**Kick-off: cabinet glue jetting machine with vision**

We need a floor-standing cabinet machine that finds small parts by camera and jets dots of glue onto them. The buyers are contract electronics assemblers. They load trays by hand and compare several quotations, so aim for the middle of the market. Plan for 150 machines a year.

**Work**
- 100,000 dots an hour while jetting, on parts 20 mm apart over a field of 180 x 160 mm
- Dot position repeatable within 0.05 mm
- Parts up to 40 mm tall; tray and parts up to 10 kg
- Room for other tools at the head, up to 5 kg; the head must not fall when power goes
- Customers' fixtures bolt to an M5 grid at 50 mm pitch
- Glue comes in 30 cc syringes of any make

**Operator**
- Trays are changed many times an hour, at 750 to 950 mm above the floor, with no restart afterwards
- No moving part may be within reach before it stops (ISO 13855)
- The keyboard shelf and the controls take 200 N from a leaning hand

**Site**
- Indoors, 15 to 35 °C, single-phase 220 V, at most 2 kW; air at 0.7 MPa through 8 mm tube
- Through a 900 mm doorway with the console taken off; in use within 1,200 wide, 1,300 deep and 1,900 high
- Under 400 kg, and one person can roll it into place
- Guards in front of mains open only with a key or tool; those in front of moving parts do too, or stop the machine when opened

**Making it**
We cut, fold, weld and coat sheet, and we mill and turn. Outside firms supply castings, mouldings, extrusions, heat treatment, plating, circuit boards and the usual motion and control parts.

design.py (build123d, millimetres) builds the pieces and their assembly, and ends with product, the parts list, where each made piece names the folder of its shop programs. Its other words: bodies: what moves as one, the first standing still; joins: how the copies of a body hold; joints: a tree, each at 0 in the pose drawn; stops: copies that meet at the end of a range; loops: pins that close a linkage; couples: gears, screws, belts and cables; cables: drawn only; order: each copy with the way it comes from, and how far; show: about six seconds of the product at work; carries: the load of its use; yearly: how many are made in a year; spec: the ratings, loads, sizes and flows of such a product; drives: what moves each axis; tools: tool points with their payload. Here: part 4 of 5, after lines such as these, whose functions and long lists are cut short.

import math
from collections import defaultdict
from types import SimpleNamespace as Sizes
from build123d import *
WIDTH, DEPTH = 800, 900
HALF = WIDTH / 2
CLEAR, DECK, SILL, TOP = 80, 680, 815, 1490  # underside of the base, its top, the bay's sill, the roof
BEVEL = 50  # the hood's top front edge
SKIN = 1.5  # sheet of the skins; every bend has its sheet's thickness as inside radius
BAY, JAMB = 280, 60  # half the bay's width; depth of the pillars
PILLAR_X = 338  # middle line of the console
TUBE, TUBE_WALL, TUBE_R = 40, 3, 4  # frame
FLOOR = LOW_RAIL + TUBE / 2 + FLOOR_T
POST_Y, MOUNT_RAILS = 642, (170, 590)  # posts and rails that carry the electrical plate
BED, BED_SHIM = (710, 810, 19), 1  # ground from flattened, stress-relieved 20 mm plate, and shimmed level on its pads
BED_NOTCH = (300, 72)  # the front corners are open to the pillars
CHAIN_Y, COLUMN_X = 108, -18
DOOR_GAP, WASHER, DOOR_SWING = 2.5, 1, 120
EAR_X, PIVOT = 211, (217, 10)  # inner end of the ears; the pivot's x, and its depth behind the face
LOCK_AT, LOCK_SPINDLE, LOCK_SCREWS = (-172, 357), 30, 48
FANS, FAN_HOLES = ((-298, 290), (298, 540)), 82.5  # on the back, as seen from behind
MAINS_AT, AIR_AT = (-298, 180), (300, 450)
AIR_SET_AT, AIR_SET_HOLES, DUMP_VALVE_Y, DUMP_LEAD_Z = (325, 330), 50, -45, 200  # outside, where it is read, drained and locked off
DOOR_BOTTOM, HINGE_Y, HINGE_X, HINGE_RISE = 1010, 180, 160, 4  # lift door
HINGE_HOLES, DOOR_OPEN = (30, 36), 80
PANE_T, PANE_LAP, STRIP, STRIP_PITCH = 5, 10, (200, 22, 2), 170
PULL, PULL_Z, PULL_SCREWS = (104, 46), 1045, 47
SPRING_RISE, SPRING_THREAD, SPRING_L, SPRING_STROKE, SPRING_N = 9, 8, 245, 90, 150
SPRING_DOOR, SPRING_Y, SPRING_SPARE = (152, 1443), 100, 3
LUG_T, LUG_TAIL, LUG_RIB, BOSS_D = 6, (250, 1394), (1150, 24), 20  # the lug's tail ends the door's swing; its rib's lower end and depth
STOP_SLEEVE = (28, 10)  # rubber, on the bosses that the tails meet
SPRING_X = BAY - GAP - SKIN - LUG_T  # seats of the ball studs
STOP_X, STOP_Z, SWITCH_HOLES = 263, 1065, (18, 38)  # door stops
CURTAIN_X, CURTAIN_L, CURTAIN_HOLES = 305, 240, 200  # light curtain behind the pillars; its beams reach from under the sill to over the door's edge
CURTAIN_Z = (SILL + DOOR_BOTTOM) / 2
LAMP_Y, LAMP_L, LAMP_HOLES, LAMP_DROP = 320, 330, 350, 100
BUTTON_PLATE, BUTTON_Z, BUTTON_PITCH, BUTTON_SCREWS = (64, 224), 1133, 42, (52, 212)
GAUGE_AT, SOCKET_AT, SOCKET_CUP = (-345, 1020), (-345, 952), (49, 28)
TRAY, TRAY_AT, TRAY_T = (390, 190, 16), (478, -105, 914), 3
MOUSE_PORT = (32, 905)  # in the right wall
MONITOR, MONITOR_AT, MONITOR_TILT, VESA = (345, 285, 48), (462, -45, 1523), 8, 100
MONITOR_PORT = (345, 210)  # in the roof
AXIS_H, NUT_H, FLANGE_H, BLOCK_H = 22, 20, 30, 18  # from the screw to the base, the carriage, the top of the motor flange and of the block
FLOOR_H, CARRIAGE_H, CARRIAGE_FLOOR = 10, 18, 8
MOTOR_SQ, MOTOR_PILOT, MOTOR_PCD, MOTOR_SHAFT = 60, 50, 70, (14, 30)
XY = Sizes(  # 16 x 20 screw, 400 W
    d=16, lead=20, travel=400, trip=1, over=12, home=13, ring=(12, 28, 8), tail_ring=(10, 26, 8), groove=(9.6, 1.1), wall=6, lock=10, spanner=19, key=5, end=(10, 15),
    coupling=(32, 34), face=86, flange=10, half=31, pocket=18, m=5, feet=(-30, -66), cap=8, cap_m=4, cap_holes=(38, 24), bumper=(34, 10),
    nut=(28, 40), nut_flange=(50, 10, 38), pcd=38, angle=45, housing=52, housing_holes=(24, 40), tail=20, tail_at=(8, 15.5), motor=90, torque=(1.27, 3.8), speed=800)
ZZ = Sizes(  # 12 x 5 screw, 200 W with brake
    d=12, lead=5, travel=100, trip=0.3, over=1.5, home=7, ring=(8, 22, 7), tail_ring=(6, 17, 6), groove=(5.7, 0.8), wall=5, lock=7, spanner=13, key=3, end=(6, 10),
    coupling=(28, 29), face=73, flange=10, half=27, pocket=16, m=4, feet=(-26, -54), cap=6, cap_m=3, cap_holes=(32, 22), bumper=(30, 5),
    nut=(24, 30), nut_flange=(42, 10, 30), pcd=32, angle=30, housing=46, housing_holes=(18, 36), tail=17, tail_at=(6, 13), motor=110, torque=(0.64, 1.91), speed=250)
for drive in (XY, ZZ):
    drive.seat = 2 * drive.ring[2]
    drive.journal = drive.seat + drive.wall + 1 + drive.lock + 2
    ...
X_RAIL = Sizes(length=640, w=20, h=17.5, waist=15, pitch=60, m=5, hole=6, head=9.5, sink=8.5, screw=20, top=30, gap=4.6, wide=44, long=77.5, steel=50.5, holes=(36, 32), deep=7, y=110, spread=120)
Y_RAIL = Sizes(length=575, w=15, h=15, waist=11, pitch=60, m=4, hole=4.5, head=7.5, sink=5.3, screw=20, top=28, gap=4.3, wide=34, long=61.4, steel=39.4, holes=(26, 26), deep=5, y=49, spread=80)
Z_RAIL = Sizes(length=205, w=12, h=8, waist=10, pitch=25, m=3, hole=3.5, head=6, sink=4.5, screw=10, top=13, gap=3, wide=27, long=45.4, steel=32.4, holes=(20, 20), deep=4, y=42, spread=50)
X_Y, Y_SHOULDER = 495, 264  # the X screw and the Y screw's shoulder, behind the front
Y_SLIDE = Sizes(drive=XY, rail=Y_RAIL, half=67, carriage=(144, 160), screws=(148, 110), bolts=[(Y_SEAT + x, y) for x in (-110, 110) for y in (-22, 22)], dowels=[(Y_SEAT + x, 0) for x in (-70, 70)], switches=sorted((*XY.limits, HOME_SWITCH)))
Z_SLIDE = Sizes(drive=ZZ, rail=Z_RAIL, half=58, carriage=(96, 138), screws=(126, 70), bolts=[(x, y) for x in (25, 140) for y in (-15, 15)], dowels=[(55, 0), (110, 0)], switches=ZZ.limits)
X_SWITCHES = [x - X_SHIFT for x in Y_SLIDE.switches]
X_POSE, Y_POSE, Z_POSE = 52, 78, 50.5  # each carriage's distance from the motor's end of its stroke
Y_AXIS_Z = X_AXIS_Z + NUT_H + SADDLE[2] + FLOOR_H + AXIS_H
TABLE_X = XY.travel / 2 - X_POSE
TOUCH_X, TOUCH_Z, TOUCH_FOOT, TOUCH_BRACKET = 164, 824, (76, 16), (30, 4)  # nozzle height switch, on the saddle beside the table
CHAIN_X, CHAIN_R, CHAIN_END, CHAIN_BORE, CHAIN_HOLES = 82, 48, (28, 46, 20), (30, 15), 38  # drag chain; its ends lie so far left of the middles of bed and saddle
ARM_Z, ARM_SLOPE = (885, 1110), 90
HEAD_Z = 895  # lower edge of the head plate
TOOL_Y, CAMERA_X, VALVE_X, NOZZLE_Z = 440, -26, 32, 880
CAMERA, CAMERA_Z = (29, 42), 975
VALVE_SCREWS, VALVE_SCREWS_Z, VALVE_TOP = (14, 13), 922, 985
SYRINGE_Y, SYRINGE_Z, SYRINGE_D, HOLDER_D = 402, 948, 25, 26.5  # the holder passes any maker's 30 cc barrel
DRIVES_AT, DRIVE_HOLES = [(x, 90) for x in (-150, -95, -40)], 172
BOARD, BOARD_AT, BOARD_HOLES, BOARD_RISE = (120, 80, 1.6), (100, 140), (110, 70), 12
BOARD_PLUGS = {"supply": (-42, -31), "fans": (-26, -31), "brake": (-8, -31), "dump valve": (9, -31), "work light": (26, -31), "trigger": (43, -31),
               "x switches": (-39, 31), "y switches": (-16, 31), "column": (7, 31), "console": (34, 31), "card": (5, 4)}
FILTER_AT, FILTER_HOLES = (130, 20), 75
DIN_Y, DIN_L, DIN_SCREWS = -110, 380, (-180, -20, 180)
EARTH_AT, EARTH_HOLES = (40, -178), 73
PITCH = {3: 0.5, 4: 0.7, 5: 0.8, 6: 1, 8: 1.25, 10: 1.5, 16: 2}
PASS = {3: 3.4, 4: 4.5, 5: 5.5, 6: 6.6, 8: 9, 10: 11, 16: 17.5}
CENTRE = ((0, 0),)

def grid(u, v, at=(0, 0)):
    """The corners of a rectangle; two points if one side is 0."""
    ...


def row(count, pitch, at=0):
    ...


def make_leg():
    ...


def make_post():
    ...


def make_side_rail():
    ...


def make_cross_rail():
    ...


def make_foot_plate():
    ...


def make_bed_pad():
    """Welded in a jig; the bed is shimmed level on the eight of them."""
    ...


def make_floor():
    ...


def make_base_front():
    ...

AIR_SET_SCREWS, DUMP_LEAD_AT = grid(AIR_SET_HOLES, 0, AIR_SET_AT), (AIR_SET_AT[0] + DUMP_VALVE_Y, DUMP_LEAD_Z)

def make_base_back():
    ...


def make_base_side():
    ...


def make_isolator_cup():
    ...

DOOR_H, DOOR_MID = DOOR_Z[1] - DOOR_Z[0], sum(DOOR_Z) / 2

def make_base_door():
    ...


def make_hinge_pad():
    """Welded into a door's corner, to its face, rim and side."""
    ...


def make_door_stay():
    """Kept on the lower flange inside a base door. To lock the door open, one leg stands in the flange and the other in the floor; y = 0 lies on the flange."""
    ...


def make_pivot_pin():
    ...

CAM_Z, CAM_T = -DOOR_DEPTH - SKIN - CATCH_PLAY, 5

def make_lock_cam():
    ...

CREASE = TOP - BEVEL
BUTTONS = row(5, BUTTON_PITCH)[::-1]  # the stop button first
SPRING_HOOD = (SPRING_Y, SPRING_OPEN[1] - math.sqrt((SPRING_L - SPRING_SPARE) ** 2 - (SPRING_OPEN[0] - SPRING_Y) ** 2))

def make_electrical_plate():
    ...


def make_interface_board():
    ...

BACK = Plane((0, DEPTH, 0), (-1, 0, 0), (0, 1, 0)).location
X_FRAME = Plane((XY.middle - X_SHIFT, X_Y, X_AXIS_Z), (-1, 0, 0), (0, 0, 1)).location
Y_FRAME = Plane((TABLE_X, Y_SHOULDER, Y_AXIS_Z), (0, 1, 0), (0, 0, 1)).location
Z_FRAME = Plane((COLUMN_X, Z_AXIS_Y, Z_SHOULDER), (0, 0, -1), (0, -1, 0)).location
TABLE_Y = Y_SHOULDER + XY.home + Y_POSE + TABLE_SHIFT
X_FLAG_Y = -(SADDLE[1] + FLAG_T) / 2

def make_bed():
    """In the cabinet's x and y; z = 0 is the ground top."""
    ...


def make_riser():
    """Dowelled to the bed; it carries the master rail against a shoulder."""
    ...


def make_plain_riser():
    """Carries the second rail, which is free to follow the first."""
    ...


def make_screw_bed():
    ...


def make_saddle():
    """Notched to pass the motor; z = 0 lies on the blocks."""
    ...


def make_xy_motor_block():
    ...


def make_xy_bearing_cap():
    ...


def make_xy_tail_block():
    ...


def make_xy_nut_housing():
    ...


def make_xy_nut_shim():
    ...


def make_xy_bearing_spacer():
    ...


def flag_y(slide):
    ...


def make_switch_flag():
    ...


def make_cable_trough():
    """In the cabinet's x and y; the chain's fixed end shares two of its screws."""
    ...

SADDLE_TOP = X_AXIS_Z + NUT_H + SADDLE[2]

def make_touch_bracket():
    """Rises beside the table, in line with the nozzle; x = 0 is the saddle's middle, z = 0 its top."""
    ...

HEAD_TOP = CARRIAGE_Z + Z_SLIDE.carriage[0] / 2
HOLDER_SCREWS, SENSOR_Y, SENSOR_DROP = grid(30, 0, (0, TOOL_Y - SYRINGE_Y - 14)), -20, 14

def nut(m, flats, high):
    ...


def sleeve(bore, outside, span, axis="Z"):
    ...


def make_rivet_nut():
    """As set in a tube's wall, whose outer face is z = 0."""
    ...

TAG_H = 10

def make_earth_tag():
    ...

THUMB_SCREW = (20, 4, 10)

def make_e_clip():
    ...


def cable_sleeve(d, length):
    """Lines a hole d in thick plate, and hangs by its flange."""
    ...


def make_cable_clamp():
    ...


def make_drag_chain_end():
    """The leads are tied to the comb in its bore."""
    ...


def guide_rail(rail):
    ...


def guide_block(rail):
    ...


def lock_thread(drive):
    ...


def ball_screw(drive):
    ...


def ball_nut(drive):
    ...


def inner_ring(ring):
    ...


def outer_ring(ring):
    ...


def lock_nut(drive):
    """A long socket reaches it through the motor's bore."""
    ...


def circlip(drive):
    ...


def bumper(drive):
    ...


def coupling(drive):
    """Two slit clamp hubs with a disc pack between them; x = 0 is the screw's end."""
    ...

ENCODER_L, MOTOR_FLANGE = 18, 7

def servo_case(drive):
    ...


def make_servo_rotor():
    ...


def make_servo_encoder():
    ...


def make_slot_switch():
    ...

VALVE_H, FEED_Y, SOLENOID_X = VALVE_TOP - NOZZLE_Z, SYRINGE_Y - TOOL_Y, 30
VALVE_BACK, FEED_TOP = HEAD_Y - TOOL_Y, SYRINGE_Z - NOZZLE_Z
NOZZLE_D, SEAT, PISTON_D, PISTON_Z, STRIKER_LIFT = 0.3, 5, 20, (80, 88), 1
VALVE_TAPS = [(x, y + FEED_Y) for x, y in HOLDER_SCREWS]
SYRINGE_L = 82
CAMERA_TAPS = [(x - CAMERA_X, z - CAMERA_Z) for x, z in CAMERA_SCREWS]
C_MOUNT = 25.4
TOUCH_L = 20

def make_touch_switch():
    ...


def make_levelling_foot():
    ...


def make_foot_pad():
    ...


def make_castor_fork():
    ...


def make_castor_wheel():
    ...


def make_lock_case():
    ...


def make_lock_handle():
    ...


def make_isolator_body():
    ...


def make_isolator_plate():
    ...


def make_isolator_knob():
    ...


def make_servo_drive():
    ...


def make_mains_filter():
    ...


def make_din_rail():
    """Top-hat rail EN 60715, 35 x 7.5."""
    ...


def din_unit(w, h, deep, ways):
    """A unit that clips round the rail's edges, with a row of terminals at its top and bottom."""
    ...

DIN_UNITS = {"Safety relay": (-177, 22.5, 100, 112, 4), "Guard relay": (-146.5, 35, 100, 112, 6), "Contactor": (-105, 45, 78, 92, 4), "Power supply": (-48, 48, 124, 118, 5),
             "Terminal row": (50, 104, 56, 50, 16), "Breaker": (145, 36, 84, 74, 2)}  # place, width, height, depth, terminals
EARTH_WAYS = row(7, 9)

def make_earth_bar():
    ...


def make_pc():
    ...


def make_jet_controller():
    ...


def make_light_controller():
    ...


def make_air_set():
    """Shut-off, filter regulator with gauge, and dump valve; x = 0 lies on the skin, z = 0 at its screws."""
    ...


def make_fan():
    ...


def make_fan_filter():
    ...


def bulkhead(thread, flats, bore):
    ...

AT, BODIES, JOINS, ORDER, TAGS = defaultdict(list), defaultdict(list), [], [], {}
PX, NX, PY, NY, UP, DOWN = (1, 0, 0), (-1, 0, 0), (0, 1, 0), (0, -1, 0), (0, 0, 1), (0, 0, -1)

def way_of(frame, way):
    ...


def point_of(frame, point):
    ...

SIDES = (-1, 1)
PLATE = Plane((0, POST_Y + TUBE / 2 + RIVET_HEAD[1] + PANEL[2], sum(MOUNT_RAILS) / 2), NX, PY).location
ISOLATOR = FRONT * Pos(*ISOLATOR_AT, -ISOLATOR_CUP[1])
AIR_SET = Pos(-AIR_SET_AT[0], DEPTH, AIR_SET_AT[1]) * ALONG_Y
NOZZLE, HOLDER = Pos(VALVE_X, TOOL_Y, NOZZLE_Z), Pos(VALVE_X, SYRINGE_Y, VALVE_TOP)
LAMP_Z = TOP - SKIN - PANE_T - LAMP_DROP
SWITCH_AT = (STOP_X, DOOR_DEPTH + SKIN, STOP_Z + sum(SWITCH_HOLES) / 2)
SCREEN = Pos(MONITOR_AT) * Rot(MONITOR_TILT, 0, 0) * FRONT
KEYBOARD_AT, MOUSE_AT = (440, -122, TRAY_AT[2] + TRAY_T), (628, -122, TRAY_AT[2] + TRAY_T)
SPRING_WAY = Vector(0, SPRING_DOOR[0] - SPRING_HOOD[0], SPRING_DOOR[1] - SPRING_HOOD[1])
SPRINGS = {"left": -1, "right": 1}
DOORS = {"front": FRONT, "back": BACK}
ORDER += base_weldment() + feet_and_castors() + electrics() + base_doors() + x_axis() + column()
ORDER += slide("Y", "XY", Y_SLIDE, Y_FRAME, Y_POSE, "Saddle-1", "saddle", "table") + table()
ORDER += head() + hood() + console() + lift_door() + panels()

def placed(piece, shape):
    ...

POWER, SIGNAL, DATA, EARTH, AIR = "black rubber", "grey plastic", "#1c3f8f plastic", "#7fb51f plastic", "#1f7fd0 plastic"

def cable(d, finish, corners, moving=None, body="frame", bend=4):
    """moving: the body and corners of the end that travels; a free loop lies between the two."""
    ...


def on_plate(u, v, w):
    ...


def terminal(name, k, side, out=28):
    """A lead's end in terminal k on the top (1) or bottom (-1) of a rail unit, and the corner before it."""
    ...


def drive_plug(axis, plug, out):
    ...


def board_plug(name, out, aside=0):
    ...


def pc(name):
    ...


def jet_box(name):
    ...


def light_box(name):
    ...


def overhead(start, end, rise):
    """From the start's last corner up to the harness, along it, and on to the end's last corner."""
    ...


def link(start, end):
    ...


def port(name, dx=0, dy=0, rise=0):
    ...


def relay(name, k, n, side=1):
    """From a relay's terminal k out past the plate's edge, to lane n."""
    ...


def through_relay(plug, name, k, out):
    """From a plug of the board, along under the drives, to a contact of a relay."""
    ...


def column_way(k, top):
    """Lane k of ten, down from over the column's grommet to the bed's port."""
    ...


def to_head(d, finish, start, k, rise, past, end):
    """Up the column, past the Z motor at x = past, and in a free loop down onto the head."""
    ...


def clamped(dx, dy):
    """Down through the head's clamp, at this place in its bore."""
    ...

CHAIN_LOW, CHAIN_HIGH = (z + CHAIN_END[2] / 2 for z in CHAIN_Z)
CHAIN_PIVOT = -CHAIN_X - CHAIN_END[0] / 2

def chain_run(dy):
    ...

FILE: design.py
def to_saddle(d, finish, start, dy, rise, end):
    """Up through the bed, and through the drag chain at dy from its middle. end: the corners beyond it, with x from the saddle's middle."""
    y = CHAIN_Y + dy
    beyond = [(TABLE_X + x, *rest) for x, *rest in [(CHAIN_PIVOT - 6, y, CHAIN_HIGH), *end(y, CHAIN_HIGH)]]
    return cable(d, finish, overhead(start, [(CHAIN_PIVOT - 6, y, CHAIN_LOW), port("y axis", 4, dy, CHAIN_LOW - DECK)], rise), ("saddle", beyond), bend=3.3)


def to_y_plug(y, z):
    return [(-MOTOR_SQ, y, z), (-MOTOR_SQ / 2 - 10, y, Y_AXIS_Z + 5)]


def to_y_switches(y, z):
    x, first, low = switch_side(Y_FRAME, XY, Y_SLIDE.switches[0] - 2, flag_y(Y_SLIDE), -AXIS_H)
    return [(-54, y, z), (-54, y, low), (-54, 150, low), (-104, 150, low), (-104, first, low), (x - TABLE_X, first, low)]


def to_y_base(y, z):
    low = Y_AXIS_Z - AXIS_H + 8
    return [(-47, y, z), (-47, y, low), (-47, Y_SHOULDER + XY.extent[0], low)]


def to_touch_switch(y, z):
    """Under the Y motor, back along the saddle, and up to the switch."""
    x, low, high = TOUCH_FOOT[0], SADDLE_TOP - 8, SADDLE_TOP + 12
    return [(-56, y, z), (-56, y, low), (x, y, low), (x, 200, low), (x, 240, high), (x, TOOL_Y - 25, high), (TOUCH_X, TOOL_Y - 25, high), *on_head(Pos(TOUCH_X, TOOL_Y, TOUCH_Z), (0, 0, -TOUCH_L), DOWN, 25)]


def earth_way(k, out=0, side=-1):
    """Way k of the earth bar, from below (-1) or above."""
    return on_plate(EARTH_AT[0] + EARTH_WAYS[k], EARTH_AT[1] + side * (5 + out), 4)


def tag(name, *outs):
    """An earth tag's tip, and points straight out from it."""
    return [tuple(point_of(TAGS[name], (0, 0, TAG_H + out))) for out in (0, *outs)]


def bond(name, near, far, hung=False):
    """An earth lead from the cabinet to a door or panel, with slack to open it."""
    start, end = tag(f"by {name}", *near), tag(name, far)
    return cable(3, EARTH, start, (name, end[::-1])) if hung else cable(3, EARTH, link(start, end))


def motor_plug(frame, drive, plug, turn=0, out=34):
    x = -drive.face - drive.motor + (ENCODER_L / 2 if plug == "encoder" else ENCODER_L + 16)
    return [tuple(point_of(frame * Rot(turn, 0, 0), (x, MOTOR_SQ / 2 + 10 + w, 0))) for w in (0, out)]


def switch_side(frame, drive, x, y, z, out=0):
    return tuple(point_of(frame, (drive.home + x, y + math.copysign(6.5 + out, y), z + 3)))


def switch_chain(frame, drive, places, y, z, body):
    return [cable(3, SIGNAL, [switch_side(frame, drive, x, y, z, out) for x, out in ((a + 2, 0), (a + 2, 10), (b - 2, 10), (b - 2, 0))], body=body, bend=3.2) for a, b in zip(places, places[1:])]


def lane(k, z, side=1):
    """Lane k in a front pillar, over the bed's notch."""
    return side * (BED_NOTCH[0] + 18 + 9 * (k % 4)), BED_NOTCH[1] - 6 - 9 * (k // 4), z


def on_head(frame, point, way=UP, out=40):
    return [tuple(point_of(frame, Vector(point) + Vector(way) * w)) for w in (out, 0)]


GLAND, INLET = (tuple(point_of(BACK, (*at, -12))) for at in (MAINS_AT, AIR_AT))
LINE, LOAD = ([tuple(point_of(ISOLATOR, (x, 0, -SKIN - 62 - out))) for out in (0, 60)] for x in (-12, 12))
AIR_OUT, DUMP_COIL = (tuple(point_of(AIR_SET, (24, DUMP_VALVE_Y, z))) for z in (-8, -90))
GRIP, LOW_LANE, SIDE_LANE = PLATE.position.Y, FLOOR + 30, MOUNT_RAILS[1] - 50
BUTTON_TABS = [(PILLAR_X, 37.5, BUTTON_Z + y) for y in BUTTONS[1:]]  # start, stop, reset, light
TRAY_TOP = TRAY_AT[2] + TRAY[2]

# Rails. 220 V 10 A: gland, isolator, C16 breaker, 16 A filter, terminal row; from there, on 1.5 mm2, the PC (250 W), the monitor (20 W), the jet controller (120 W),
# the 24 V supply, the drives' control supplies and, through the contactor, their power stages (2.8 + 2.8 + 1.6 A, 10 A peak, on 0.75 mm2 motor leads).
# All its terminals are finger-proof, and every door and panel in front of them needs a key.
# Earth: gland, earth bar; from there the electrical plate, the terminal row (for the mains leads' earth cores), frame, hood, Y base and wrist socket.
# Each door and lift-off panel has a tag of its own, and a lead from the frame or hood.
# 24 V 5 A: power supply, terminal row; from there the two relays (0.6 A with contactor and light curtain), light controller (0.4 A) and interface board (1.3 A).
# Air, 0.7 MPa: air set, inlet, jet controller, whose regulators feed the valve and the syringe; a branch goes to the pressure switch.
# Motors and encoders: each on its own drive, by a power and an encoder lead; each drive's control lead goes to the PC's motion card.
# Board outputs: Z brake, dump valve, work light, valve trigger; the two fans are on its 24 V. Board inputs: eight slot switches, level sensor,
# start, stop, reset, light, pressure switch; a ribbon takes both to the card. Touch switch: the card's probe input. Camera: the PC's PoE port. Ring light: light controller.
# Solenoid, nozzle heater and its sensor: jet controller. The stop push button is wired on its NC contact.
# Emergency stop: the safety relay's two channels. It drops the contactor, opens the dump valve's lead, which vents the air, and trips the guard relay.
# The reset button's second contact re-arms it, in series with the contactor's mirror contact, so that a welded contactor is found.
# Light curtain and door switch: the guard relay's two channels. It sets the drives' quick stop at once, and 50 ms later opens both safe-torque-off inputs
# of each drive and the Z brake's lead. Mains, encoders and air stay on, so a change of pallet costs no restart. The start button's second contact re-arms it.
# Nothing bridges a guard: jobs are taught by the camera, with the door shut.
CABLES = [
    # mains
    cable(9, POWER, [(GLAND[0], DEPTH + 22, GLAND[2]), (GLAND[0], 820, GLAND[2]), (GLAND[0], 820, SIDE_LANE), (GLAND[0], 260, SIDE_LANE), *LINE[::-1]]),
    cable(9, POWER, [*LOAD, (LOAD[0][0], 260, SIDE_LANE), (LOAD[0][0], 712, SIDE_LANE), (LOAD[0][0], 712, LOW_LANE), *terminal("Breaker", 0, -1, 46)[::-1]]),
    cable(3, EARTH, [GLAND, (GLAND[0] - 20, 840, LOW_LANE - 12), (200, GRIP + 4, LOW_LANE - 12), earth_way(0, 47), earth_way(0)]),
    cable(5, POWER, [terminal("Breaker", 1, 1)[0], terminal("Breaker", 1, 1, -6)[1], on_plate(FILTER_AT[0] + 15, -28, 16), on_plate(FILTER_AT[0] + 15, FILTER_AT[1] - 34, 16)]),
    cable(5, POWER, [on_plate(FILTER_AT[0] - 15, FILTER_AT[1] - 34, 16), on_plate(FILTER_AT[0] - 15, -32, 16), *terminal("Terminal row", 15, 1, -16)[::-1]]),
    cable(5, POWER, link(terminal("Terminal row", 14, -1, 22), terminal("Power supply", 4, -1, 22))),
    cable(5, POWER, link(terminal("Terminal row", 13, -1, 30), terminal("Contactor", 3, -1, 30))),
    *[cable(5, POWER, [*terminal("Contactor", k, 1, 20), on_plate(DRIVES_AT[k][0] - 10, DIN_Y + 82, 170), *drive_plug(axis, "supply", 170)[::-1]]) for k, axis in enumerate("xyz")],
    cable(5, POWER, [*terminal("Terminal row", 13, 1, 14), on_plate(DRIVES_AT[2][0] - 10, DIN_Y + 76, 160), *drive_plug("z", "logic", 160)[::-1]]),
    *[cable(4, finish, link(drive_plug(a, plug, out), drive_plug(b, plug, out))) for plug, finish, out in (("logic", POWER, 160), ("sto", SIGNAL, 168)) for a, b in ("xy", "yz")],
    *[cable(6, POWER, overhead([*terminal("Terminal row", k, 1, 4), on_plate(-8 + 9 * n, -10, 100 + 10 * n)], end, 6 + 7 * n)) for n, (k, end) in enumerate(((12, pc("mains")), (11, jet_box("mains"))))],
    # earth
    cable(3, EARTH, [earth_way(1), earth_way(1, 27), *tag("frame", 28)[::-1]]),
    cable(3, EARTH, overhead([earth_way(4), earth_way(4, 35), on_plate(256, -218, 24)], tag("hood", 46), 24)),
    cable(3, EARTH, link([earth_way(5, out, 1) for out in (0, 9)], terminal("Terminal row", 9, -1, -25))),
    *[bond(f"{side} door", [20], 35, hung=True) for side in DOORS], bond("lift door", [20], 20, hung=True),
    *[bond(f"low panel {s}", [120], 60) for s in SIDES], *[bond(f"high panel {s}", [45], 45) for s in SIDES], bond("back panel 1", [45], 45),
    # 24 V
    cable(4, POWER, link(terminal("Power supply", 3, 1, 20), terminal("Terminal row", 0, 1, 20))),
    *[cable(4, POWER, link(terminal("Terminal row", k, -1, out), terminal(name, 3, -1, out))) for name, k, out in (("Safety relay", 2, 38), ("Guard relay", 1, 33))],
    *[cable(4, finish, link(terminal("Safety relay", 2 - k, -1, 16 + 5 * k), terminal("Contactor", k, -1, 16 + 5 * k))) for k, finish in enumerate((POWER, SIGNAL))],  # coil, mirror contact
    cable(4, SIGNAL, link(terminal("Safety relay", 0, -1, 8), terminal("Guard relay", 5, -1, 8))),
    cable(4, SIGNAL, [*terminal("Guard relay", 5, 1, 26), on_plate(DRIVES_AT[0][0] + 10, DIN_Y + 88, 160), *drive_plug("x", "sto", 160)[::-1]]),
    cable(4, POWER, [*terminal("Terminal row", 8, 1), on_plate(BOARD_AT[0] + BOARD_PLUGS["supply"][0], 40, 45), *board_plug("supply", 45)[::-1]]),
    cable(4, POWER, overhead([*terminal("Terminal row", 2, 1), on_plate(12, 20, 40)], light_box("supply"), 20)),
    cable(4, SIGNAL, link(terminal("Guard relay", 4, -1, 46), terminal("Terminal row", 4, -1, 46))),
    cable(4, SIGNAL, overhead([*terminal("Terminal row", 4, 1), on_plate(24, 20, 40)], pc("card"), 14)),
    *[cable(3, POWER, [*board_plug("fans", 160 + 8 * k), (-x - 42 * s, GRIP + 160 + 8 * k, z), (-x - 42 * s, DEPTH - SKIN - 25, z)]) for k, (s, (x, z)) in enumerate(zip((1, -1), FANS))],
    cable(3, POWER, through_relay("dump valve", "Safety relay", 2, 40)), cable(4, POWER, through_relay("brake", "Guard relay", 4, 34)),
    cable(3, POWER, [*terminal("Safety relay", 3, 1, 22), *[on_plate(DUMP_LEAD_AT[0], v, 85) for v in (DIN_Y + 84, DUMP_LEAD_Z - PLATE.position.Z)], (*DUMP_COIL[:2], DUMP_LEAD_Z), DUMP_COIL]),
    cable(3, SIGNAL, overhead(board_plug("trigger", 60), jet_box("trigger"), 26)),
    cable(6, SIGNAL, overhead(board_plug("card", 48), pc("card"), 6)),
    *[cable(6, SIGNAL, overhead(drive_plug(axis, "control", 166), pc(axis), 6 + 7 * k)) for k, axis in enumerate("xyz")],
    # X axis
    cable(7, POWER, overhead(drive_plug("x", "motor", 172), [*motor_plug(X_FRAME, XY, "motor")[:1], port("x motor", -4, 4, AXIS_H + FLOOR_H)], 6), bend=3.3),
    cable(6, DATA, overhead(drive_plug("x", "encoder", 184), [*motor_plug(X_FRAME, XY, "encoder")[:1], port("x motor", 5, -5, AXIS_H + FLOOR_H)], 14), bend=3.2),
    cable(4, SIGNAL, overhead(board_plug("x switches", 42), [switch_side(X_FRAME, XY, X_SWITCHES[2] + 2, X_FLAG_Y, -AXIS_H - FLOOR_H, out) for out in (0, 30)] + [port("x switches", rise=16)], 14)),
    *switch_chain(X_FRAME, XY, X_SWITCHES, X_FLAG_Y, -AXIS_H - FLOOR_H, "frame"),
    # Y axis
    *[chain_run(dy) for dy in row(3, 15)],
    to_saddle(7, POWER, drive_plug("y", "motor", 172), 10, 6, to_y_plug),
    to_saddle(6, DATA, drive_plug("y", "encoder", 184), -10, 14, to_y_plug),
    to_saddle(4, SIGNAL, board_plug("y switches", 42), 4, 22, to_y_switches),
    to_saddle(3, EARTH, [earth_way(3), earth_way(3, 41), on_plate(262, -224, 30)], 0, 28, to_y_base),
    to_saddle(3, SIGNAL, pc("card"), -4.5, 20, to_touch_switch),
    *switch_chain(Y_FRAME, XY, Y_SLIDE.switches, flag_y(Y_SLIDE), -AXIS_H, "saddle"),
    # Z axis and head
    *[cable(d, finish, overhead(start, [*motor_plug(Z_FRAME, ZZ, plug, -90)[:1], *column_way(k, motor_plug(Z_FRAME, ZZ, plug, -90)[0][2] - low)], rise))
      for d, finish, start, plug, k, low, rise in ((7, POWER, drive_plug("z", "motor", 172), "motor", 2, 0, 6), (6, DATA, drive_plug("z", "encoder", 184), "encoder", 3, 0, 14), (4, POWER, relay("Guard relay", 0, 3, -1), "motor", 1, 8, 6))],
    cable(4, SIGNAL, overhead(board_plug("column", 42, -3), [*[switch_side(Z_FRAME, ZZ, Z_SLIDE.switches[0] - 2, flag_y(Z_SLIDE), -AXIS_H, out) for out in (0, 24)], (84, 580, ARM_Z[1] + 30), *column_way(0, ARM_Z[1] + 30)], 12)),
    *switch_chain(Z_FRAME, ZZ, Z_SLIDE.switches, flag_y(Z_SLIDE), -AXIS_H, "frame"),
    to_head(6, POWER, pc("camera"), 4, 28, -60, [*clamped(-4.5, -2.5), *on_head(Pos(CAMERA_X, TOOL_Y, CAMERA_Z), (0, -3, CAMERA[1] + 14), out=12)]),
    to_head(4, POWER, light_box("ring"), 5, 22, -68, [*clamped(-4, 4), (CAMERA_X - 34, TOOL_Y, HEAD_TOP + 4), (CAMERA_X - 34, TOOL_Y, HEAD_Z - 4), (CAMERA_X - 18, TOOL_Y, HEAD_Z - 4)]),
    to_head(3, SIGNAL, board_plug("column", 50, 3), 6, 20, -74, [*clamped(-0.5, 1), (0, SYRINGE_Y - 10, HEAD_TOP + 6), (0, SYRINGE_Y - 52, VALVE_TOP + 10), *on_head(HOLDER, (0, SENSOR_Y - 17, -SENSOR_DROP), NY, 16)]),
    to_head(4, "clear", jet_box("syringe air"), 7, 22, 24, on_head(Pos(VALVE_X, SYRINGE_Y, SYRINGE_Z), (0, 0, SYRINGE_L + 19), out=20)),
    to_head(6, AIR, jet_box("valve air"), 8, 14, 32, [*clamped(2.5, -4.5), *on_head(NOZZLE, (SOLENOID_X, -8, 117), out=43)]),
    to_head(6, POWER, jet_box("solenoid"), 9, 28, 40, [*clamped(4.5, 2.5), *on_head(NOZZLE, (SOLENOID_X, 9, 108), out=48)]),
    # air
    cable(8, AIR, [AIR_OUT, (*AIR_OUT[:2], AIR_OUT[2] + 25), (INLET[0], DEPTH + 54, INLET[2] - 62), (INLET[0], DEPTH + 54, INLET[2]), (INLET[0], DEPTH + 22, INLET[2])]),
    cable(8, AIR, [INLET, (INLET[0], 585, INLET[2]), (INLET[0], 585, FLOOR + 95), (jet_box("air")[0][0], 585, FLOOR + 95), *jet_box("air")[::-1]]),
    cable(4, AIR, overhead([(x - 4, y, z + 4) for x, y, z in jet_box("air")], [(GAUGE_AT[0], 30, GAUGE_AT[1] - 7), lane(3, GAUGE_AT[1] - 7, -1)], 6)),
    # left pillar
    cable(4, SIGNAL, overhead(board_plug("console", 42, 6), [(GAUGE_AT[0] + 9, 30, GAUGE_AT[1] + 7), lane(2, GAUGE_AT[1] + 7, -1)], 12)),
    cable(3, EARTH, overhead([earth_way(6), earth_way(6, 21), on_plate(240, -204, 12)], [(SOCKET_AT[0], SOCKET_CUP[1] + 14, SOCKET_AT[1]), (SOCKET_AT[0], 56, SOCKET_AT[1])], 18)),
    *[cable(4, SIGNAL, overhead(relay("Guard relay", k, k), [(s * (CURTAIN_X + 2), JAMB + 5, CURTAIN_Z - CURTAIN_L / 2)], 24)) for k, s in enumerate(SIDES)],
    # right pillar
    cable(4, SIGNAL, overhead(relay("Guard relay", 2, 2), [(STOP_X, SWITCH_AT[1] - 6, SWITCH_AT[2] + 16), (STOP_X, SWITCH_AT[1] - 6, SWITCH_AT[2] + 36), (STOP_X, 100, SWITCH_AT[2] + 36), (322, 100, SWITCH_AT[2] + 36), lane(0, CURTAIN_Z + 90)], 18)),
    cable(5, SIGNAL, overhead(relay("Safety relay", 0, 4), [(PILLAR_X, 47.5, BUTTON_Z + BUTTONS[0]), (PILLAR_X, 80, BUTTON_Z + BUTTONS[0]), lane(2, BUTTON_Z - 100)], 12)),
    *[cable(3, SIGNAL, overhead(start, [(x - 4.5, y, z + 3), (x - 4.5, 80, z + 3), lane(k, z - 120)], 24))
      for start, (x, y, z), k in ((relay("Guard relay", 3, 3), BUTTON_TABS[0], 8), (relay("Safety relay", 1, 5), BUTTON_TABS[2], 9))],
    cable(5, SIGNAL, overhead(board_plug("console", 50, -4), [BUTTON_TABS[-1], lane(6, BUTTON_TABS[-1][2])], 6)),
    *[cable(3, SIGNAL, [a, (a[0], 52, a[2]), (b[0], 52, b[2]), b]) for a, b in zip(BUTTON_TABS, BUTTON_TABS[1:])],
    cable(4, POWER, overhead(board_plug("work light", 70), [(LAMP_L / 2, LAMP_Y, LAMP_Z - 10), (327, LAMP_Y, LAMP_Z - 10), lane(1, TOP - 220)], 30)),
    *[cable(d, POWER, overhead(start, [tuple(point_of(SCREEN, (-50 + 8 * k, -95, 8))), tuple(point_of(SCREEN, (-50 + 8 * k, -160 + 8 * k, 10))), (350 + 8 * k, -8, TOP - 132 + 8 * k), (350 + 8 * k, -8, CREASE + 2), (350 + 8 * k, BEVEL - 2, TOP + 10),
                                       (342 + 8 * k, 170, TOP + 24), (MONITOR_PORT[0] - 3 + 8 * k, MONITOR_PORT[1], TOP + 24), (MONITOR_PORT[0] - 3 + 8 * k, MONITOR_PORT[1], TOP - 110), lane(3 + 4 * k, TOP - 230)], 22 - 8 * k))
      for k, (d, start) in enumerate(((6, pc("monitor")), (6, [*terminal("Terminal row", 10, 1, 4), on_plate(10, -10, 120)])))],
    cable(3.5, POWER, overhead(pc("keyboard"), [(KEYBOARD_AT[0], KEYBOARD_AT[1] + 62.5, TRAY_TOP - 3), (KEYBOARD_AT[0], -40, TRAY_TOP + 3), (KEYBOARD_AT[0], MOUSE_PORT[0] + 2, TRAY_TOP + 3), (HALF + 12, MOUSE_PORT[0] + 2, MOUSE_PORT[1] + 3), (370, MOUSE_PORT[0] + 2, MOUSE_PORT[1] + 3), lane(5, MOUSE_PORT[1] - 40)], 6)),
    cable(3.5, POWER, overhead(pc("mouse"), [(MOUSE_AT[0], MOUSE_AT[1] + 55, TRAY_TOP - 2), (MOUSE_AT[0], 10, TRAY_TOP + 12), (560, MOUSE_PORT[0], TRAY_TOP - 88), (480, MOUSE_PORT[0], TRAY_TOP - 88), (HALF + 20, MOUSE_PORT[0] - 2, MOUSE_PORT[1] - 2), (360, MOUSE_PORT[0] - 2, MOUSE_PORT[1] - 2), lane(4, MOUSE_PORT[1] - 60)], 12), bend=12),
]

# ---------------------------------------------------------------- pieces
WHITE, ALU, BLACK_ALU = "#f0f0ee paint", "aluminium", "#202024 paint"


def made(material, finish, *names):
    return {name: {"folder": name.lower().replace(" ", "_"), "material": material, "finish": finish} for name in names}


def bought(what, material, finish, grams, threads=None, **more):
    return {"bought": what, "material": material, "finish": finish, "grams": grams, **({"threads": threads} if threads else {}), **more}


def threads(male, d, axis, span, at=CENTRE, pitch=None):
    point = lambda w, u, v: {"X": [w, u, v], "Y": [u, w, v], "Z": [u, v, w]}[axis]
    return [{"male": male, "d": d, "pitch": pitch or PITCH[d], "from": point(span[0], *p), "to": point(span[1], *p)} for p in at]


def male(*where, **more):
    return threads(True, *where, **more)


def female(*where, **more):
    return threads(False, *where, **more)


def guide_pieces(axis, rail, grams):
    return {f"{axis} rail": bought(f"profile rail {rail.w}, {rail.length} long", "bearing steel", "ground steel", grams[0]),
            f"{axis} block": bought(f"guide block for profile rail {rail.w}, with end seals", "bearing steel", "ground steel", grams[1], female(rail.m, "Z", (rail.top, rail.top - rail.deep), grid(*rail.holes)))}


def drive_pieces(size, drive, motor, pair, tail, grams):
    screw, j = f"ball screw and nut {drive.d} x {drive.lead}, C5, thread {drive.length} long", drive.ring[0]
    return {f"{size} ball screw": bought(screw, "bearing steel", "bright steel", grams.screw, male(j, "X", lock_thread(drive), pitch=1)),
            f"{size} ball nut": bought(screw, "bearing steel", "grey steel", grams.nut),
            f"{size} bearing inner": bought(pair, "bearing steel", "ground steel", grams.ring), f"{size} bearing outer": bought(pair, "bearing steel", "ground steel", 2 * grams.ring),
            f"{size} tail bearing inner": bought(tail, "bearing steel", "ground steel", grams.tail), f"{size} tail bearing outer": bought(tail, "bearing steel", "ground steel", 2 * grams.tail),
            f"{size} lock nut": bought(f"hexagon lock nut M{j} x 1 with set screw, {drive.spanner} across flats", "steel C45", "blackened steel", grams.lock, female(j, "X", (0, -drive.lock), pitch=1)),
            f"{size} circlip": bought(f"shaft circlip DIN 471 {drive.tail_ring[0]}", "spring steel", "blackened steel", 0.3, flexible=True),
            f"{size} bumper": bought(f"polyurethane stop ring {drive.bumper[0]} x {drive.bumper[1]}", "TPU", "#c8c050 plastic", grams.tail),
            f"{size} coupling": bought(f"disc coupling with clamp hubs, {drive.coupling[0]} x {drive.coupling[1]}, bores {MOTOR_SHAFT[0]} and {drive.end[0]}", "aluminium 7075-T6", ALU, grams.coupling),
            f"{size} motor": bought(motor, "aluminium A380", ALU, grams.motor), f"{size} rotor": bought(motor, "steel C45", "bright steel", 250), f"{size} encoder": bought(motor, "PBT-GF30", "black plastic", 80)}


def ring_nut(what, d, pitch, high, material, finish, grams):
    return bought(what, material, finish, grams, female(d, "Z", (0, high), pitch=pitch))


FOOT, CASTOR, LOCK_UNIT = "plated steel machine foot, M16 stem 90 long, 80 across, with bonded pad", "swivel castor, top plate 66 x 66, 62 nylon wheel, 200 kg", "swing-handle cabinet lock 112 x 30"
HINGE, GAS = "butt hinge 50 x 54", f"gas strut {SPRING_N} N, {SPRING_L} between its ball studs, stroke {SPRING_STROKE}, with grease chamber and dynamic end damping, for any position"
MUSHROOM = "low emergency stop switch for a 22 mm hole, twist release, 2 NC, 24 V 3 A"
JET, SYRINGE = "pneumatic jet valve 250 Hz, 0.3 nozzle, 24 V solenoid, 24 V 30 W nozzle heater with sensor and thermal fuse", "syringe 30 cc with air adapter"
PIECES = {
    **made("mild steel S235", WHITE, "Leg", "Post", "Side rail", "Cross rail", "Foot plate", "Bed pad", "Spring boss", "Spring lug", "Tapped bar", "Hinge pad", "Roof bar", "Backing plate",
           "Tray", "Tray mount", "Tray arm", "Monitor arm", "VESA plate"),
    **made("steel DC01", WHITE, "Floor", "Base front", "Base back", "Base side", "Isolator cup", "Base door", "Low panel", "High panel", "Back panel", "Clamp strip", "Left pillar", "Right pillar", "Hood left", "Hood right", "Hood back", "Roof",
           "Cheek", "Socket cup", "Stop bracket", "Curtain bracket", "Sill", "Lift door", "Button plate"),
    **made("mild steel S235", "nickel", "Bed"),
    **made("mild steel S235", "zinc steel", "Lock cam", "Touch bracket", "Door stay"),
    **made("galvanised steel DX51D", "zinc steel", "Electrical plate"),
    **made("stainless steel 303", "stainless steel", "Pivot pin", "XY bearing spacer", "Z bearing spacer"),
    **made("stainless steel 304", "stainless steel", "Y cover", "Z cover", "Switch flag", "Cable bracket", "Cable trough", "Column cover", "Syringe holder", "XY nut shim", "Z nut shim"),
    **made("aluminium 6061-T6", ALU, "Riser", "Plain riser", "Screw bed", "Saddle", "Y base", "Z base", "Y carriage", "Z carriage", "Work plate", "Calibration plate", "Column foot", "Column side", "Column face", "Arm plate", "Head plate", "Camera bracket",
           *[f"{size} {name}" for size in ("XY", "Z") for name in ("motor block", "bearing cap", "tail block", "nut housing")]),
    **made("aluminium 5052-H32", "black anodised aluminium", "Fixture"),
    **made("acrylic", "#1e110c plastic", "Front pane"),
    **made("acrylic", "#8a6a10 plastic", "Back pane"),
    **made("FR4", "green", "Interface board"),
    **{name: {"bought": "ISO4762 " + name.split()[-1], "finish": "blackened steel"} for name in AT if name.startswith("Cap screw")},
    **{name: {"bought": "ISO7380 " + name.split()[-1], "finish": "blackened steel" if "M6" in name else "stainless steel"} for name in AT if name.startswith("Button screw")},
    **{name: {"bought": "CLINCH " + name.split()[-1]} for name in AT if name.startswith("Clinch nut")},
    **{name: {"bought": "ISO2338 " + name.split()[-1]} for name in AT if name.startswith("Dowel")},
    **{name: bought(f"rubber grommet for a {name.split()[-1]} mm hole", "rubber", "black rubber", 4) for name in AT if name.startswith("Grommet")},
    **{name: bought(f"flanged nylon grommet for a {name.split()[-1]} mm hole in thick plate", "PA6", "black plastic", 5) for name in AT if name.startswith("Cable sleeve")},
    "Cable clamp": bought("two-part cable clamp with rubber liner, 17 bore", "PP", "black plastic", 9),
    "Drag chain end": bought(f"end link with strain-relief comb, sold in pairs with their drag chain: {CHAIN_BORE[0]} x {CHAIN_BORE[1]} inside, radius {CHAIN_R}, 15 links of 25", "PA6-GF30", "black plastic", 19),
    "Bed shim": bought("peelable shim washer 11 x 28 x 1", "stainless steel 304", "stainless steel", 4),
    **{f"{shape} pin": bought(f"{shape.lower()} locating pin with collar, ground, head 6 g6, shank 6 p6", "stainless steel 420", "ground steel", 2.5) for shape in ("Round", "Diamond")},
    "Thumb screw": bought("flat knurled thumb screw DIN 653 M5 x 10", "stainless steel 303", "stainless steel", 11, male(5, "Z", (0, -THUMB_SCREW[2]))),
    "Panel pin": bought("self-clinching locating pin 4 with collar 8 x 2", "mild steel S235", "zinc steel", 1.5),
    "Lamp hanger": bought(f"hexagon spacer M4 x {LAMP_DROP}, male and female", "aluminium 6061-T6", ALU, 15, male(4, "Z", (0, 0.5 - PANE_T)) + female(4, "Z", (LAMP_DROP, LAMP_DROP - 10))),
    "Stop sleeve": bought(f"rubber stop sleeve {BOSS_D} x {STOP_SLEEVE[0]} x {STOP_SLEEVE[1]}", "rubber", "black rubber", 3.6),
    "Rivet nut": bought("blind rivet nut M6, flat head, sheet 0.5-3, steel", "mild steel S235", "zinc steel", 4.3, female(6, "Z", (-TUBE_WALL - 1.7, -11.2)), set=True),
    "Weld nut": ring_nut("weld nut DIN 929 M16", 16, 2, 13, "mild steel S235", WHITE, 29),
    "Earth tag": bought("weld-on earth tag 6.3", "mild steel S235", "bright steel", 2),
    "Hood washer": bought("large washer ISO7093 M6, 18 x 1.6", "mild steel S235", "zinc steel", 2.8),
    **{f"{name} pane tape": bought("self-adhesive sponge rubber tape 5 x 2", "foam", "black rubber", 3) for name in ("Front", "Back")},
    "Cam washer": bought("large washer ISO7093 M5, 15 x 1", "mild steel S235", "zinc steel", 1.2),
    **{f"{name} panel seal": bought("self-adhesive sponge rubber tape 9 x 3", "foam", "black rubber", grams) for name, grams in (("Low", 1.1), ("High", 1.6), ("Back", 1.2))},
    "Thin nut M16": {"bought": "ISO4035 M16"}, "Socket nut": {"bought": "ISO4035 M8"}, "Nylon washer": {"bought": "NYLON M5"}, "E-clip": {"bought": "DIN6799 4"}, "Standoff": {"bought": "STANDOFF M3x12"},
    **guide_pieces("X", X_RAIL, (1415, 300)), **guide_pieces("Y", Y_RAIL, (835, 180)), **guide_pieces("Z", Z_RAIL, (133, 54)),
    **drive_pieces("XY", XY, "AC servo motor 400 W, 220 V, 2.8 A, 3000 rpm, 60 mm, 17-bit encoder", "angular contact ball bearing 7001, sealed, for mounting in pairs", "ball bearing 6000-2Z, 10 x 26 x 8",
                   Sizes(screw=785, nut=210, lock=15, ring=7, tail=6, coupling=65, motor=870)),
    **drive_pieces("Z", ZZ, "AC servo motor 200 W, 220 V, 1.6 A, 3000 rpm, 60 mm, 17-bit encoder, 24 V brake", "angular contact ball bearing 708, sealed, for mounting in pairs", "ball bearing 606-2Z, 6 x 17 x 6",
                   Sizes(screw=160, nut=130, lock=5, ring=4, tail=2, coupling=42, motor=970)),
    "Slot switch": bought("slotted optical switch 24 V 15 mA, 5 mm slot", "PBT-GF30", "black plastic", 4),
    "Jet valve": bought(JET, "stainless steel 304", "#c9c6d2 paint", 520, female(3, "Z", (VALVE_H, VALVE_H - 7), VALVE_TAPS) + female(7, "Z", (FEED_TOP, FEED_TOP - 8), [(0, FEED_Y)], pitch=2.5)),
    "Valve solenoid": bought(JET, "PBT-GF30", "black plastic", 80, female(5, "Z", (100, 94), [(SOLENOID_X, -8)])),
    "Valve striker": bought(JET, "stainless steel 420", "ground steel", 23),
    "Air fitting": bought("push-in fitting M5 for 6 mm tube", "brass C360", "#1f7fd0 plastic", 5, male(5, "Z", (0, -4))),
    "Syringe": bought(SYRINGE, "PP", "#d5dde0 plastic", 45, male(7, "Z", (0, -7), pitch=2.5)), "Syringe cap": bought(SYRINGE, "acetal (POM)", "#14915a plastic", 12),
    "Level sensor": bought("capacitive level sensor M8, 24 V 10 mA", "PBT-GF30", "grey plastic", 12, male(8, "Z", (0, -6), pitch=1)),
    "Sensor nut": ring_nut("sensor nut M8 x 1", 8, 1, 3, "brass C360", "nickel", 1.4),
    "Camera": bought("industrial camera 1.3 MP, 29 x 29, C-mount, GigE with PoE, 3 W", "aluminium A380", BLACK_ALU, 70, female(3, "Y", (CAMERA[0] / 2, CAMERA[0] / 2 - 5), CAMERA_TAPS) + female(C_MOUNT, "Z", (0, 5), pitch=0.794)),
    "Lens": bought("machine vision lens 25 mm, C-mount", "aluminium 6061-T6", BLACK_ALU, 60, male(C_MOUNT, "Z", (0, 4), pitch=0.794)),
    "Ring light": bought("LED ring light 36 mm, 24 V 2 W", "aluminium 6061-T6", "white plastic", 25, female(3, "Z", (0, -5), grid(28, 0))),
    "Purge cup": bought("purge cup 18 mm", "silicone", "white plastic", 2), "Dot plate": bought("ceramic disc 20 x 2", "ceramic", "white plastic", 2.4),
    "Touch switch": bought("precision touch switch M8, 24 V 10 mA, 0.3 N, 5 overtravel", "stainless steel 420", "ground steel", 12, male(8, "Z", (0, -TOUCH_L), pitch=1)),
    "Levelling foot": bought(FOOT, "mild steel S235", "chrome", 520, male(16, "Z", (54, 130))), "Foot pad": bought(FOOT, "TPU", "#e8962a plastic", 55),
    "Castor fork": bought(CASTOR, "mild steel S235", "black paint", 300), "Castor wheel": bought(CASTOR, "PA6", "black plastic", 100),
    "Lock case": bought(LOCK_UNIT, "zinc", "#dfe3ea paint", 170, female(4, "Z", (0, 5.5), grid(0, 2 * LOCK_SCREWS))),
    "Lock handle": bought(LOCK_UNIT, "zinc", "chrome", 80, female(5, "Z", (CAM_Z - CAM_T + 0.2, CAM_Z + 9))),
    "Panel latch": bought("snap-in slide latch 44 x 30 with key lock", "PA6", "black plastic", 20),
    "Door pull": bought("recessed door pull 104 x 46, with M3 brass inserts", "ABS", "#24508f plastic", 35, female(3, "Z", (0, 5), grid(2 * PULL_SCREWS, 0)), inside="black plastic"),
    "Hinge fixed leaf": bought(HINGE, "stainless steel 304", "stainless steel", 38), "Hinge moving leaf": bought(HINGE, "stainless steel 304", "stainless steel", 30),
    "Spring tube": bought(GAS, "mild steel S235", "black paint", 66), "Spring rod": bought(GAS, "steel C45", "blackened steel", 34), "Ball stud": bought(GAS, "mild steel S235", "zinc steel", 6, male(6, "Z", (-SPRING_RISE, -SPRING_RISE - SPRING_THREAD))),
    "Door buffer": bought("rubber buffer 15 x 20, M4 stud", "rubber", "black rubber", 6, male(4, "Z", (0, -6))),
    "Door switch": bought("coded magnetic safety switch 24 V, 2 NC", "PBT-GF30", "red plastic", 20), "Door magnet": bought("coded magnet for safety switch, self-adhesive", "PBT-GF30", "red plastic", 8),
    "Light curtain": bought(f"safety light curtain bar {CURTAIN_L} mm, type 4, 14 mm resolution, 8 ms, 24 V 2 W", "aluminium 6063-T6", "yellow paint", 160),
    "Work light": bought(f"LED bar light {LAMP_L} mm, 24 V 8 W", "aluminium 6063-T6", "white plastic", 185),
    "Stop button": bought(MUSHROOM, "PA6", "chrome", 30, male(22, "Z", (0, -16), pitch=1)), "Stop head": bought(MUSHROOM, "PA6", "#d8141e plastic", 12),
    "Stop button nut": ring_nut("panel nut M22 x 1", 22, 1, 5, "PA6", "black plastic", 2),
    "Push button": bought("stainless push switch for a 19 mm hole, 2 changeover contacts, 24 V 3 A", "stainless steel 304", "#8f92ad paint", 22, male(19, "Z", (0, -20), pitch=1)),
    "Push button nut": ring_nut("panel nut M19 x 1", 19, 1, 3, "brass C360", "nickel", 4),
    "Pressure switch": bought("digital pressure switch 1 MPa, 24 V 30 mA, with snap-in panel adapter", "PBT-GF30", "#2a211e plastic", 45),
    "Wrist socket": bought("4 mm earthing socket for a wrist strap, M8", "brass C360", "black plastic", 6, male(8, "Z", (0, -14))),
    "Isolator": bought("rotary isolator switch 32 A, 2-pole, with finger-proof terminal shrouds", "PA6 V0", "black plastic", 190, female(4, "Z", (0, -8), grid(48, 48))),
    "Isolator plate": bought("isolator front plate 64 x 64", "PC", "#e2470f plastic", 22), "Isolator knob": bought("isolator knob, for a 6 mm square", "PA6", "#c80f14 plastic", 25),
    "Monitor": bought("17 inch monitor, 220 V 20 W, VESA 100", "ABS", "#060606 plastic", 2200, female(4, "Z", (0, 9), grid(VESA, VESA))),
    "Keyboard": bought("compact USB keyboard", "ABS", "#4a444c plastic", 380), "Mouse": bought("USB mouse", "ABS", "black plastic", 85),
    "Servo drive": bought("AC servo drive 400 W, 220 V, 2.8 A rated, 10 A peak, with separate control supply and two-channel safe torque off", "PC-ABS V0", "#30343a plastic", 850),
    "Mains filter": bought("mains filter 250 V 16 A, with finger-proof terminals", "steel DC01", "zinc steel", 220),

    "DIN rail": bought(f"top-hat rail 35 x 7.5, {DIN_L} long", "galvanised steel DX51D", "zinc steel", 125),
    "Toothed washer": bought("serrated lock washer DIN 6798 A 4.3", "spring steel", "zinc steel", 0.14),
    "Earth bar": bought("earth terminal bar, 7 ways", "brass C360", "brass", 46),
    "Safety relay": bought("two-channel safety relay 24 V, monitored reset, three 6 A contacts, with rail clip", "PA6 V0", "yellow plastic", 180),
    "Guard relay": bought("two-channel safety relay 24 V for light curtain and door switch, 13 ms, with instant and delayed 6 A contacts, with rail clip", "PA6 V0", "yellow plastic", 280),
    "Contactor": bought("contactor 18 A, 24 V coil, with mirror contact and rail clip", "PA6 V0", "#dcdcdc plastic", 480),
    "Power supply": bought("power supply 220 V to 24 V 5 A, with rail clip", "aluminium 5052-H32", ALU, 600),
    "Terminal row": bought("terminal block 16 ways, 24 A, with rail clip", "PA6 V0", "grey plastic", 150),
    "Breaker": bought("circuit breaker 2-pole C16, with rail clip", "PA6 V0", "white plastic", 220),
    "Industrial PC": bought("industrial PC 220 V 250 W, with motion card and PoE camera port", "steel DC01", "#2b2d31 paint", 9500),
    "Jet controller": bought("jet valve controller 220 V 120 W, with heater control and air regulators", "steel DC01", "#c9ccd0 paint", 4000),
    "Light controller": bought("LED light controller 24 V 10 W", "aluminium 6063-T6", BLACK_ALU, 400),
    "Air set": bought("air preparation set G1/4: lockable shut-off, filter regulator, 24 V dump valve", "aluminium A380", "#b9bdc2 paint", 750),
    "Fan": bought("fan 92 x 25, 24 V 3 W", "PBT-GF30", "black plastic", 95, female(4, "Z", (0, -25), grid(FAN_HOLES, FAN_HOLES))),
    "Fan filter": bought("filter grille for a 92 mm fan", "ABS", "black plastic", 30),
    "Mains gland": bought("cable gland M20", "PA6", "black plastic", 10, male(20, "Z", (0, -12), pitch=1.5)), "Gland nut": ring_nut("gland nut M20 x 1.5", 20, 1.5, 5, "PA6", "black plastic", 2),
    "Air inlet": bought("bulkhead push-in fitting for 8 mm tube, M16 x 1", "brass C360", "nickel", 35, male(16, "Z", (0, -12), pitch=1)), "Air inlet nut": ring_nut("bulkhead nut M16 x 1", 16, 1, 5, "brass C360", "nickel", 6),
}

# ---------------------------------------------------------------- motion
AXES = (("x", "X", "XY", 1, XY, X_FRAME, "frame", "saddle", PX, (X_POSE - XY.travel, X_POSE)),
        ("y", "Y", "XY", 2, XY, Y_FRAME, "saddle", "table", PY, (-Y_POSE, XY.travel - Y_POSE)),
        ("z", "Z", "Z", 1, ZZ, Z_FRAME, "frame", "head", UP, (Z_POSE - ZZ.travel, Z_POSE)))
# The card's soft limits brake the axes within the stroke, and the limit switches before the bumpers. These take the peak thrust on the nuts' flanges, at 1.9 MPa (Z: 4.5), against dowelled blocks.
JOINTS, COUPLES, DRIVES, LOOPS, STOP_PAIRS = [], [], [], [], []
for name, axis, size, k, drive, frame, fixed, moving, way, reach in AXES:
    reach = (reach[0] - drive.over, reach[1] + drive.over)  # the stroke, and the overtravel past the limit switches to the bumpers
    along, thrust = way_of(frame, PX), 2 * math.pi * 0.9 / (drive.lead / 1000)  # N for each N m, at 90% efficiency
    JOINTS += [{"name": name, "type": "slide", "on": fixed, "moves": moving, "at": point_of(frame, (drive.middle, 0, 0)), "axis": way, "range": reach},
               {"name": f"{name} screw", "type": "hinge", "on": fixed, "moves": f"{name} screw", "at": point_of(frame, (0, 0, 0)), "axis": along}]
    COUPLES += [{"follows": f"{name} screw", "drive": name, "ratio": -360 / drive.lead * Vector(along).dot(Vector(way)), "between": [f"{size} ball screw-{k}", f"{size} ball nut-{k}"], "unit": True}]
    DRIVES += [{"joint": name, "by": [f"{size} motor-{k}", f"{size} rotor-{k}"], "rated": int(drive.torque[0] * thrust), "peak": int(drive.torque[1] * thrust), "speed": drive.speed, "brake": drive is ZZ}]
JOINTS += [{"name": "striker", "type": "slide", "on": "head", "moves": "striker", "at": [VALVE_X, TOOL_Y, NOZZLE_Z + PISTON_Z[0]], "axis": UP, "range": [0, STRIKER_LIFT]}]
AIR_LIFT = [int(bar / 10 * math.pi / 4 * PISTON_D ** 2) for bar in (6, 7)]
DRIVES += [{"joint": "striker", "by": ["Jet valve-1", "Valve striker-1"], "rated": AIR_LIFT[0], "peak": AIR_LIFT[1], "speed": 2 * 250 * STRIKER_LIFT}]
# The struts hold the door up with 17 N m against its 12, and leave it shut with 4.5 against its 8.
JOINTS += [{"name": "lift door", "type": "hinge", "on": "frame", "moves": "lift door", "at": [0, HINGE_Y, TOP + HINGE_RISE], "axis": NX, "range": [0, DOOR_OPEN], "holds_by": ["Spring tube-1", "Spring rod-1"]}]
STOP_PAIRS += [{"joint": "lift door", "at": 0, "between": ["Lift door-1", "Door buffer-1"]}, {"joint": "lift door", "at": DOOR_OPEN, "between": ["Spring lug-1", "Stop sleeve-1"]}]
for side, s in SPRINGS.items():
    x = s * (SPRING_X - SPRING_RISE)
    JOINTS += [{"name": f"{side} spring swing", "type": "hinge", "on": "frame", "moves": f"{side} spring tube", "at": [x, *SPRING_HOOD], "axis": PX},
               {"name": f"{side} spring stroke", "type": "slide", "on": f"{side} spring tube", "moves": f"{side} spring rod", "at": [x, *SPRING_HOOD], "axis": list(SPRING_WAY.normalized())}]
    LOOPS += [{"between": [f"{side} spring rod", "lift door"], "at": [x, *SPRING_DOOR], "axis": PX}]
for k, (side, face) in enumerate(DOORS.items(), 1):
    JOINTS += [{"name": f"{side} door", "type": "hinge", "on": "frame", "moves": f"{side} door", "at": point_of(face, (PIVOT[0], DOOR_MID, -PIVOT[1])), "axis": UP, "range": [0, DOOR_SWING], "after": {f"{side} lock": 90}},
               {"name": f"{side} lock", "type": "hinge", "on": f"{side} door", "moves": f"{side} lock", "at": point_of(face, (LOCK_AT[0], LOCK_AT[1] + LOCK_SPINDLE, 0)), "axis": way_of(face, UP), "range": [0, 90],
                "holds_by": [f"Lock handle-{k}", f"Lock case-{k}"]}]


def jet_at(x, y, seconds, striker=0):
    """The table's move that brings its point x, y under the nozzle."""
    return {"move": {"x": VALVE_X - TABLE_X - x, "y": TOOL_Y - TABLE_Y - y, "striker": striker}, "seconds": seconds}


SHOW = [{"move": {"x": -TABLE_X, "y": -Y_POSE, "z": 40}, "seconds": 0.6},
        {"move": {"x": CAMERA_X - TABLE_X - 74, "y": TOOL_Y - TABLE_Y - 80, "z": 0}, "seconds": 0.6},
        jet_at(74, 80, 0.3), {"move": {"z": -49}, "seconds": 0.3},
        jet_at(-106, 80, 0.65, STRIKER_LIFT), jet_at(-106, 0, 0.3), jet_at(74, 0, 0.65, STRIKER_LIFT), jet_at(74, -80, 0.3), jet_at(-106, -80, 0.65, STRIKER_LIFT),
        {"move": {"z": 0, "striker": 0}, "seconds": 0.3}, {"move": {"x": 0, "y": 0}, "seconds": 0.5},
        {"move": {"lift door": DOOR_OPEN}, "seconds": 0.9}, {"move": {"lift door": 0}, "seconds": 0.7}]

if __name__ == "__main__":
    assembly = Compound(children=[
        *placed("Foot plate", make_foot_plate()),  # Foot plate
        *placed("Weld nut", nut(16, 24, 13)),  # Weld nut
        *placed("Leg", make_leg()),  # Leg
        *placed("Side rail", make_side_rail()),  # Side rail
        *placed("Post", make_post()),  # Post
        *placed("Cross rail", make_cross_rail()),  # Cross rail
        *placed("Floor", make_floor()),  # Floor
        *placed("Earth tag", make_earth_tag()),  # Earth tag
        *placed("Bed pad", make_bed_pad()),  # Bed pad
        *placed("Base front", make_base_front()),  # Base front
        *placed("Isolator cup", make_isolator_cup()),  # Isolator cup
        *placed("Base back", make_base_back()),  # Base back
        *placed("Base side", make_base_side()),  # Base side
        *placed("Rivet nut", make_rivet_nut()),  # Rivet nut
        *placed("Castor fork", make_castor_fork()),  # Castor fork
        *placed("Castor wheel", make_castor_wheel()),  # Castor wheel
        *placed("Levelling foot", make_levelling_foot()),  # Levelling foot
        *placed("Foot pad", make_foot_pad()),  # Foot pad
        *placed("Thin nut M16", nut(16, 24, 8)),  # Thin nut M16
        *placed("Electrical plate", make_electrical_plate()),  # Electrical plate
        *placed("Standoff", sleeve(3, 4.2, (0, BOARD_RISE))),  # Standoff
        *placed("Interface board", make_interface_board()),  # Interface board
        *placed("Servo drive", make_servo_drive()),  # Servo drive
        *placed("Mains filter", make_mains_filter()),  # Mains filter
        *placed("DIN rail", make_din_rail()),  # DIN rail
        *placed("Earth bar", make_earth_bar()),  # Earth bar
        *placed("Toothed washer", sleeve(4.3, 8, (0, 0.5))),  # Toothed washer
        *placed("Safety relay", din_unit(*DIN_UNITS["Safety relay"][1:])),  # Safety relay
        *placed("Guard relay", din_unit(*DIN_UNITS["Guard relay"][1:])),  # Guard relay
        *placed("Contactor", din_unit(*DIN_UNITS["Contactor"][1:])),  # Contactor
        *placed("Power supply", din_unit(*DIN_UNITS["Power supply"][1:])),  # Power supply
        *placed("Terminal row", din_unit(*DIN_UNITS["Terminal row"][1:])),  # Terminal row
        *placed("Breaker", din_unit(*DIN_UNITS["Breaker"][1:])),  # Breaker
        *placed("Industrial PC", make_pc()),  # Industrial PC
        *placed("Jet controller", make_jet_controller()),  # Jet controller
        *placed("Light controller", make_light_controller()),  # Light controller
        *placed("Air set", make_air_set()),  # Air set
        *placed("Fan", make_fan()),  # Fan
        *placed("Fan filter", make_fan_filter()),  # Fan filter
        *placed("Mains gland", bulkhead(20, 24, 9)),  # Mains gland
        *placed("Gland nut", nut(20, 26, 5)),  # Gland nut
        *placed("Air inlet", bulkhead(16, 19, 8)),  # Air inlet
        *placed("Air inlet nut", nut(16, 21, 5)),  # Air inlet nut
        *placed("Isolator", make_isolator_body()),  # Isolator
        *placed("Isolator plate", make_isolator_plate()),  # Isolator plate
        *placed("Isolator knob", make_isolator_knob()),  # Isolator knob
        *placed("Nylon washer", sleeve(5.3, 10, (0, WASHER))),  # Nylon washer
        *placed("Base door", make_base_door()),  # Base door
        *placed("Hinge pad", make_hinge_pad()),  # Hinge pad
        *placed("Door stay", make_door_stay()),  # Door stay
        *placed("Lock case", make_lock_case()),  # Lock case
        *placed("Lock handle", make_lock_handle()),  # Lock handle
        *placed("Pivot pin", make_pivot_pin()),  # Pivot pin
        *placed("E-clip", make_e_clip()),  # E-clip
        *placed("Lock cam", make_lock_cam()),  # Lock cam
        *placed("Cam washer", sleeve(5.3, 15, (0, 1))),  # Cam washer
        *placed("Bed shim", sleeve(PASS[10], 28, (0, BED_SHIM))),  # Bed shim
        *placed("Bed", make_bed()),  # Bed
        *placed("Riser", make_riser()),  # Riser
        *placed("Plain riser", make_plain_riser()),  # Plain riser
        *placed("Screw bed", make_screw_bed()),  # Screw bed
        *placed("Cable trough", make_cable_trough()),  # Cable trough
        *placed("Drag chain end", make_drag_chain_end()),  # Drag chain end
        *placed("Cable sleeve 28", cable_sleeve(28, 21)),  # Cable sleeve 28
        *placed("Cable sleeve 36", cable_sleeve(36, 21)),  # Cable sleeve 36
        *placed("Cable sleeve 18", cable_sleeve(18, 21)),  # Cable sleeve 18
        *placed("Cable clamp", make_cable_clamp()),  # Cable clamp
        *placed("Slot switch", make_slot_switch()),  # Slot switch
        *placed("X rail", guide_rail(X_RAIL)),  # X rail
        *placed("X block", guide_block(X_RAIL)),  # X block
        *placed("XY motor block", make_xy_motor_block()),  # XY motor block
        *placed("XY bearing outer", outer_ring(XY.ring)),  # XY bearing outer
        *placed("XY bearing inner", inner_ring(XY.ring)),  # XY bearing inner
        *placed("XY bearing cap", make_xy_bearing_cap()),  # XY bearing cap
        *placed("XY bumper", bumper(XY)),  # XY bumper
        *placed("XY ball screw", ball_screw(XY)),  # XY ball screw
        *placed("XY ball nut", ball_nut(XY)),  # XY ball nut
        *placed("XY nut housing", make_xy_nut_housing()),  # XY nut housing
        *placed("XY nut shim", make_xy_nut_shim()),  # XY nut shim
        *placed("XY bearing spacer", make_xy_bearing_spacer()),  # XY bearing spacer
        *placed("XY lock nut", lock_nut(XY)),  # XY lock nut
        *placed("XY tail bearing outer", outer_ring(XY.tail_ring)),  # XY tail bearing outer
        *placed("XY tail bearing inner", inner_ring(XY.tail_ring)),  # XY tail bearing inner
        *placed("XY circlip", circlip(XY)),  # XY circlip
        *placed("XY tail block", make_xy_tail_block()),  # XY tail block
        *placed("XY coupling", coupling(XY)),  # XY coupling
        *placed("XY motor", servo_case(XY)),  # XY motor
        *placed("XY encoder", make_servo_encoder()),  # XY encoder
        *placed("XY rotor", make_servo_rotor()),  # XY rotor
        *placed("Saddle", make_saddle()),  # Saddle
        *placed("Touch bracket", make_touch_bracket()),  # Touch bracket
        *placed("Touch switch", make_touch_switch()),  # Touch switch
        *placed("Sensor nut", nut(8, 11, 3)),  # Sensor nut
        *placed("Switch flag", make_switch_flag()),  # Switch flag
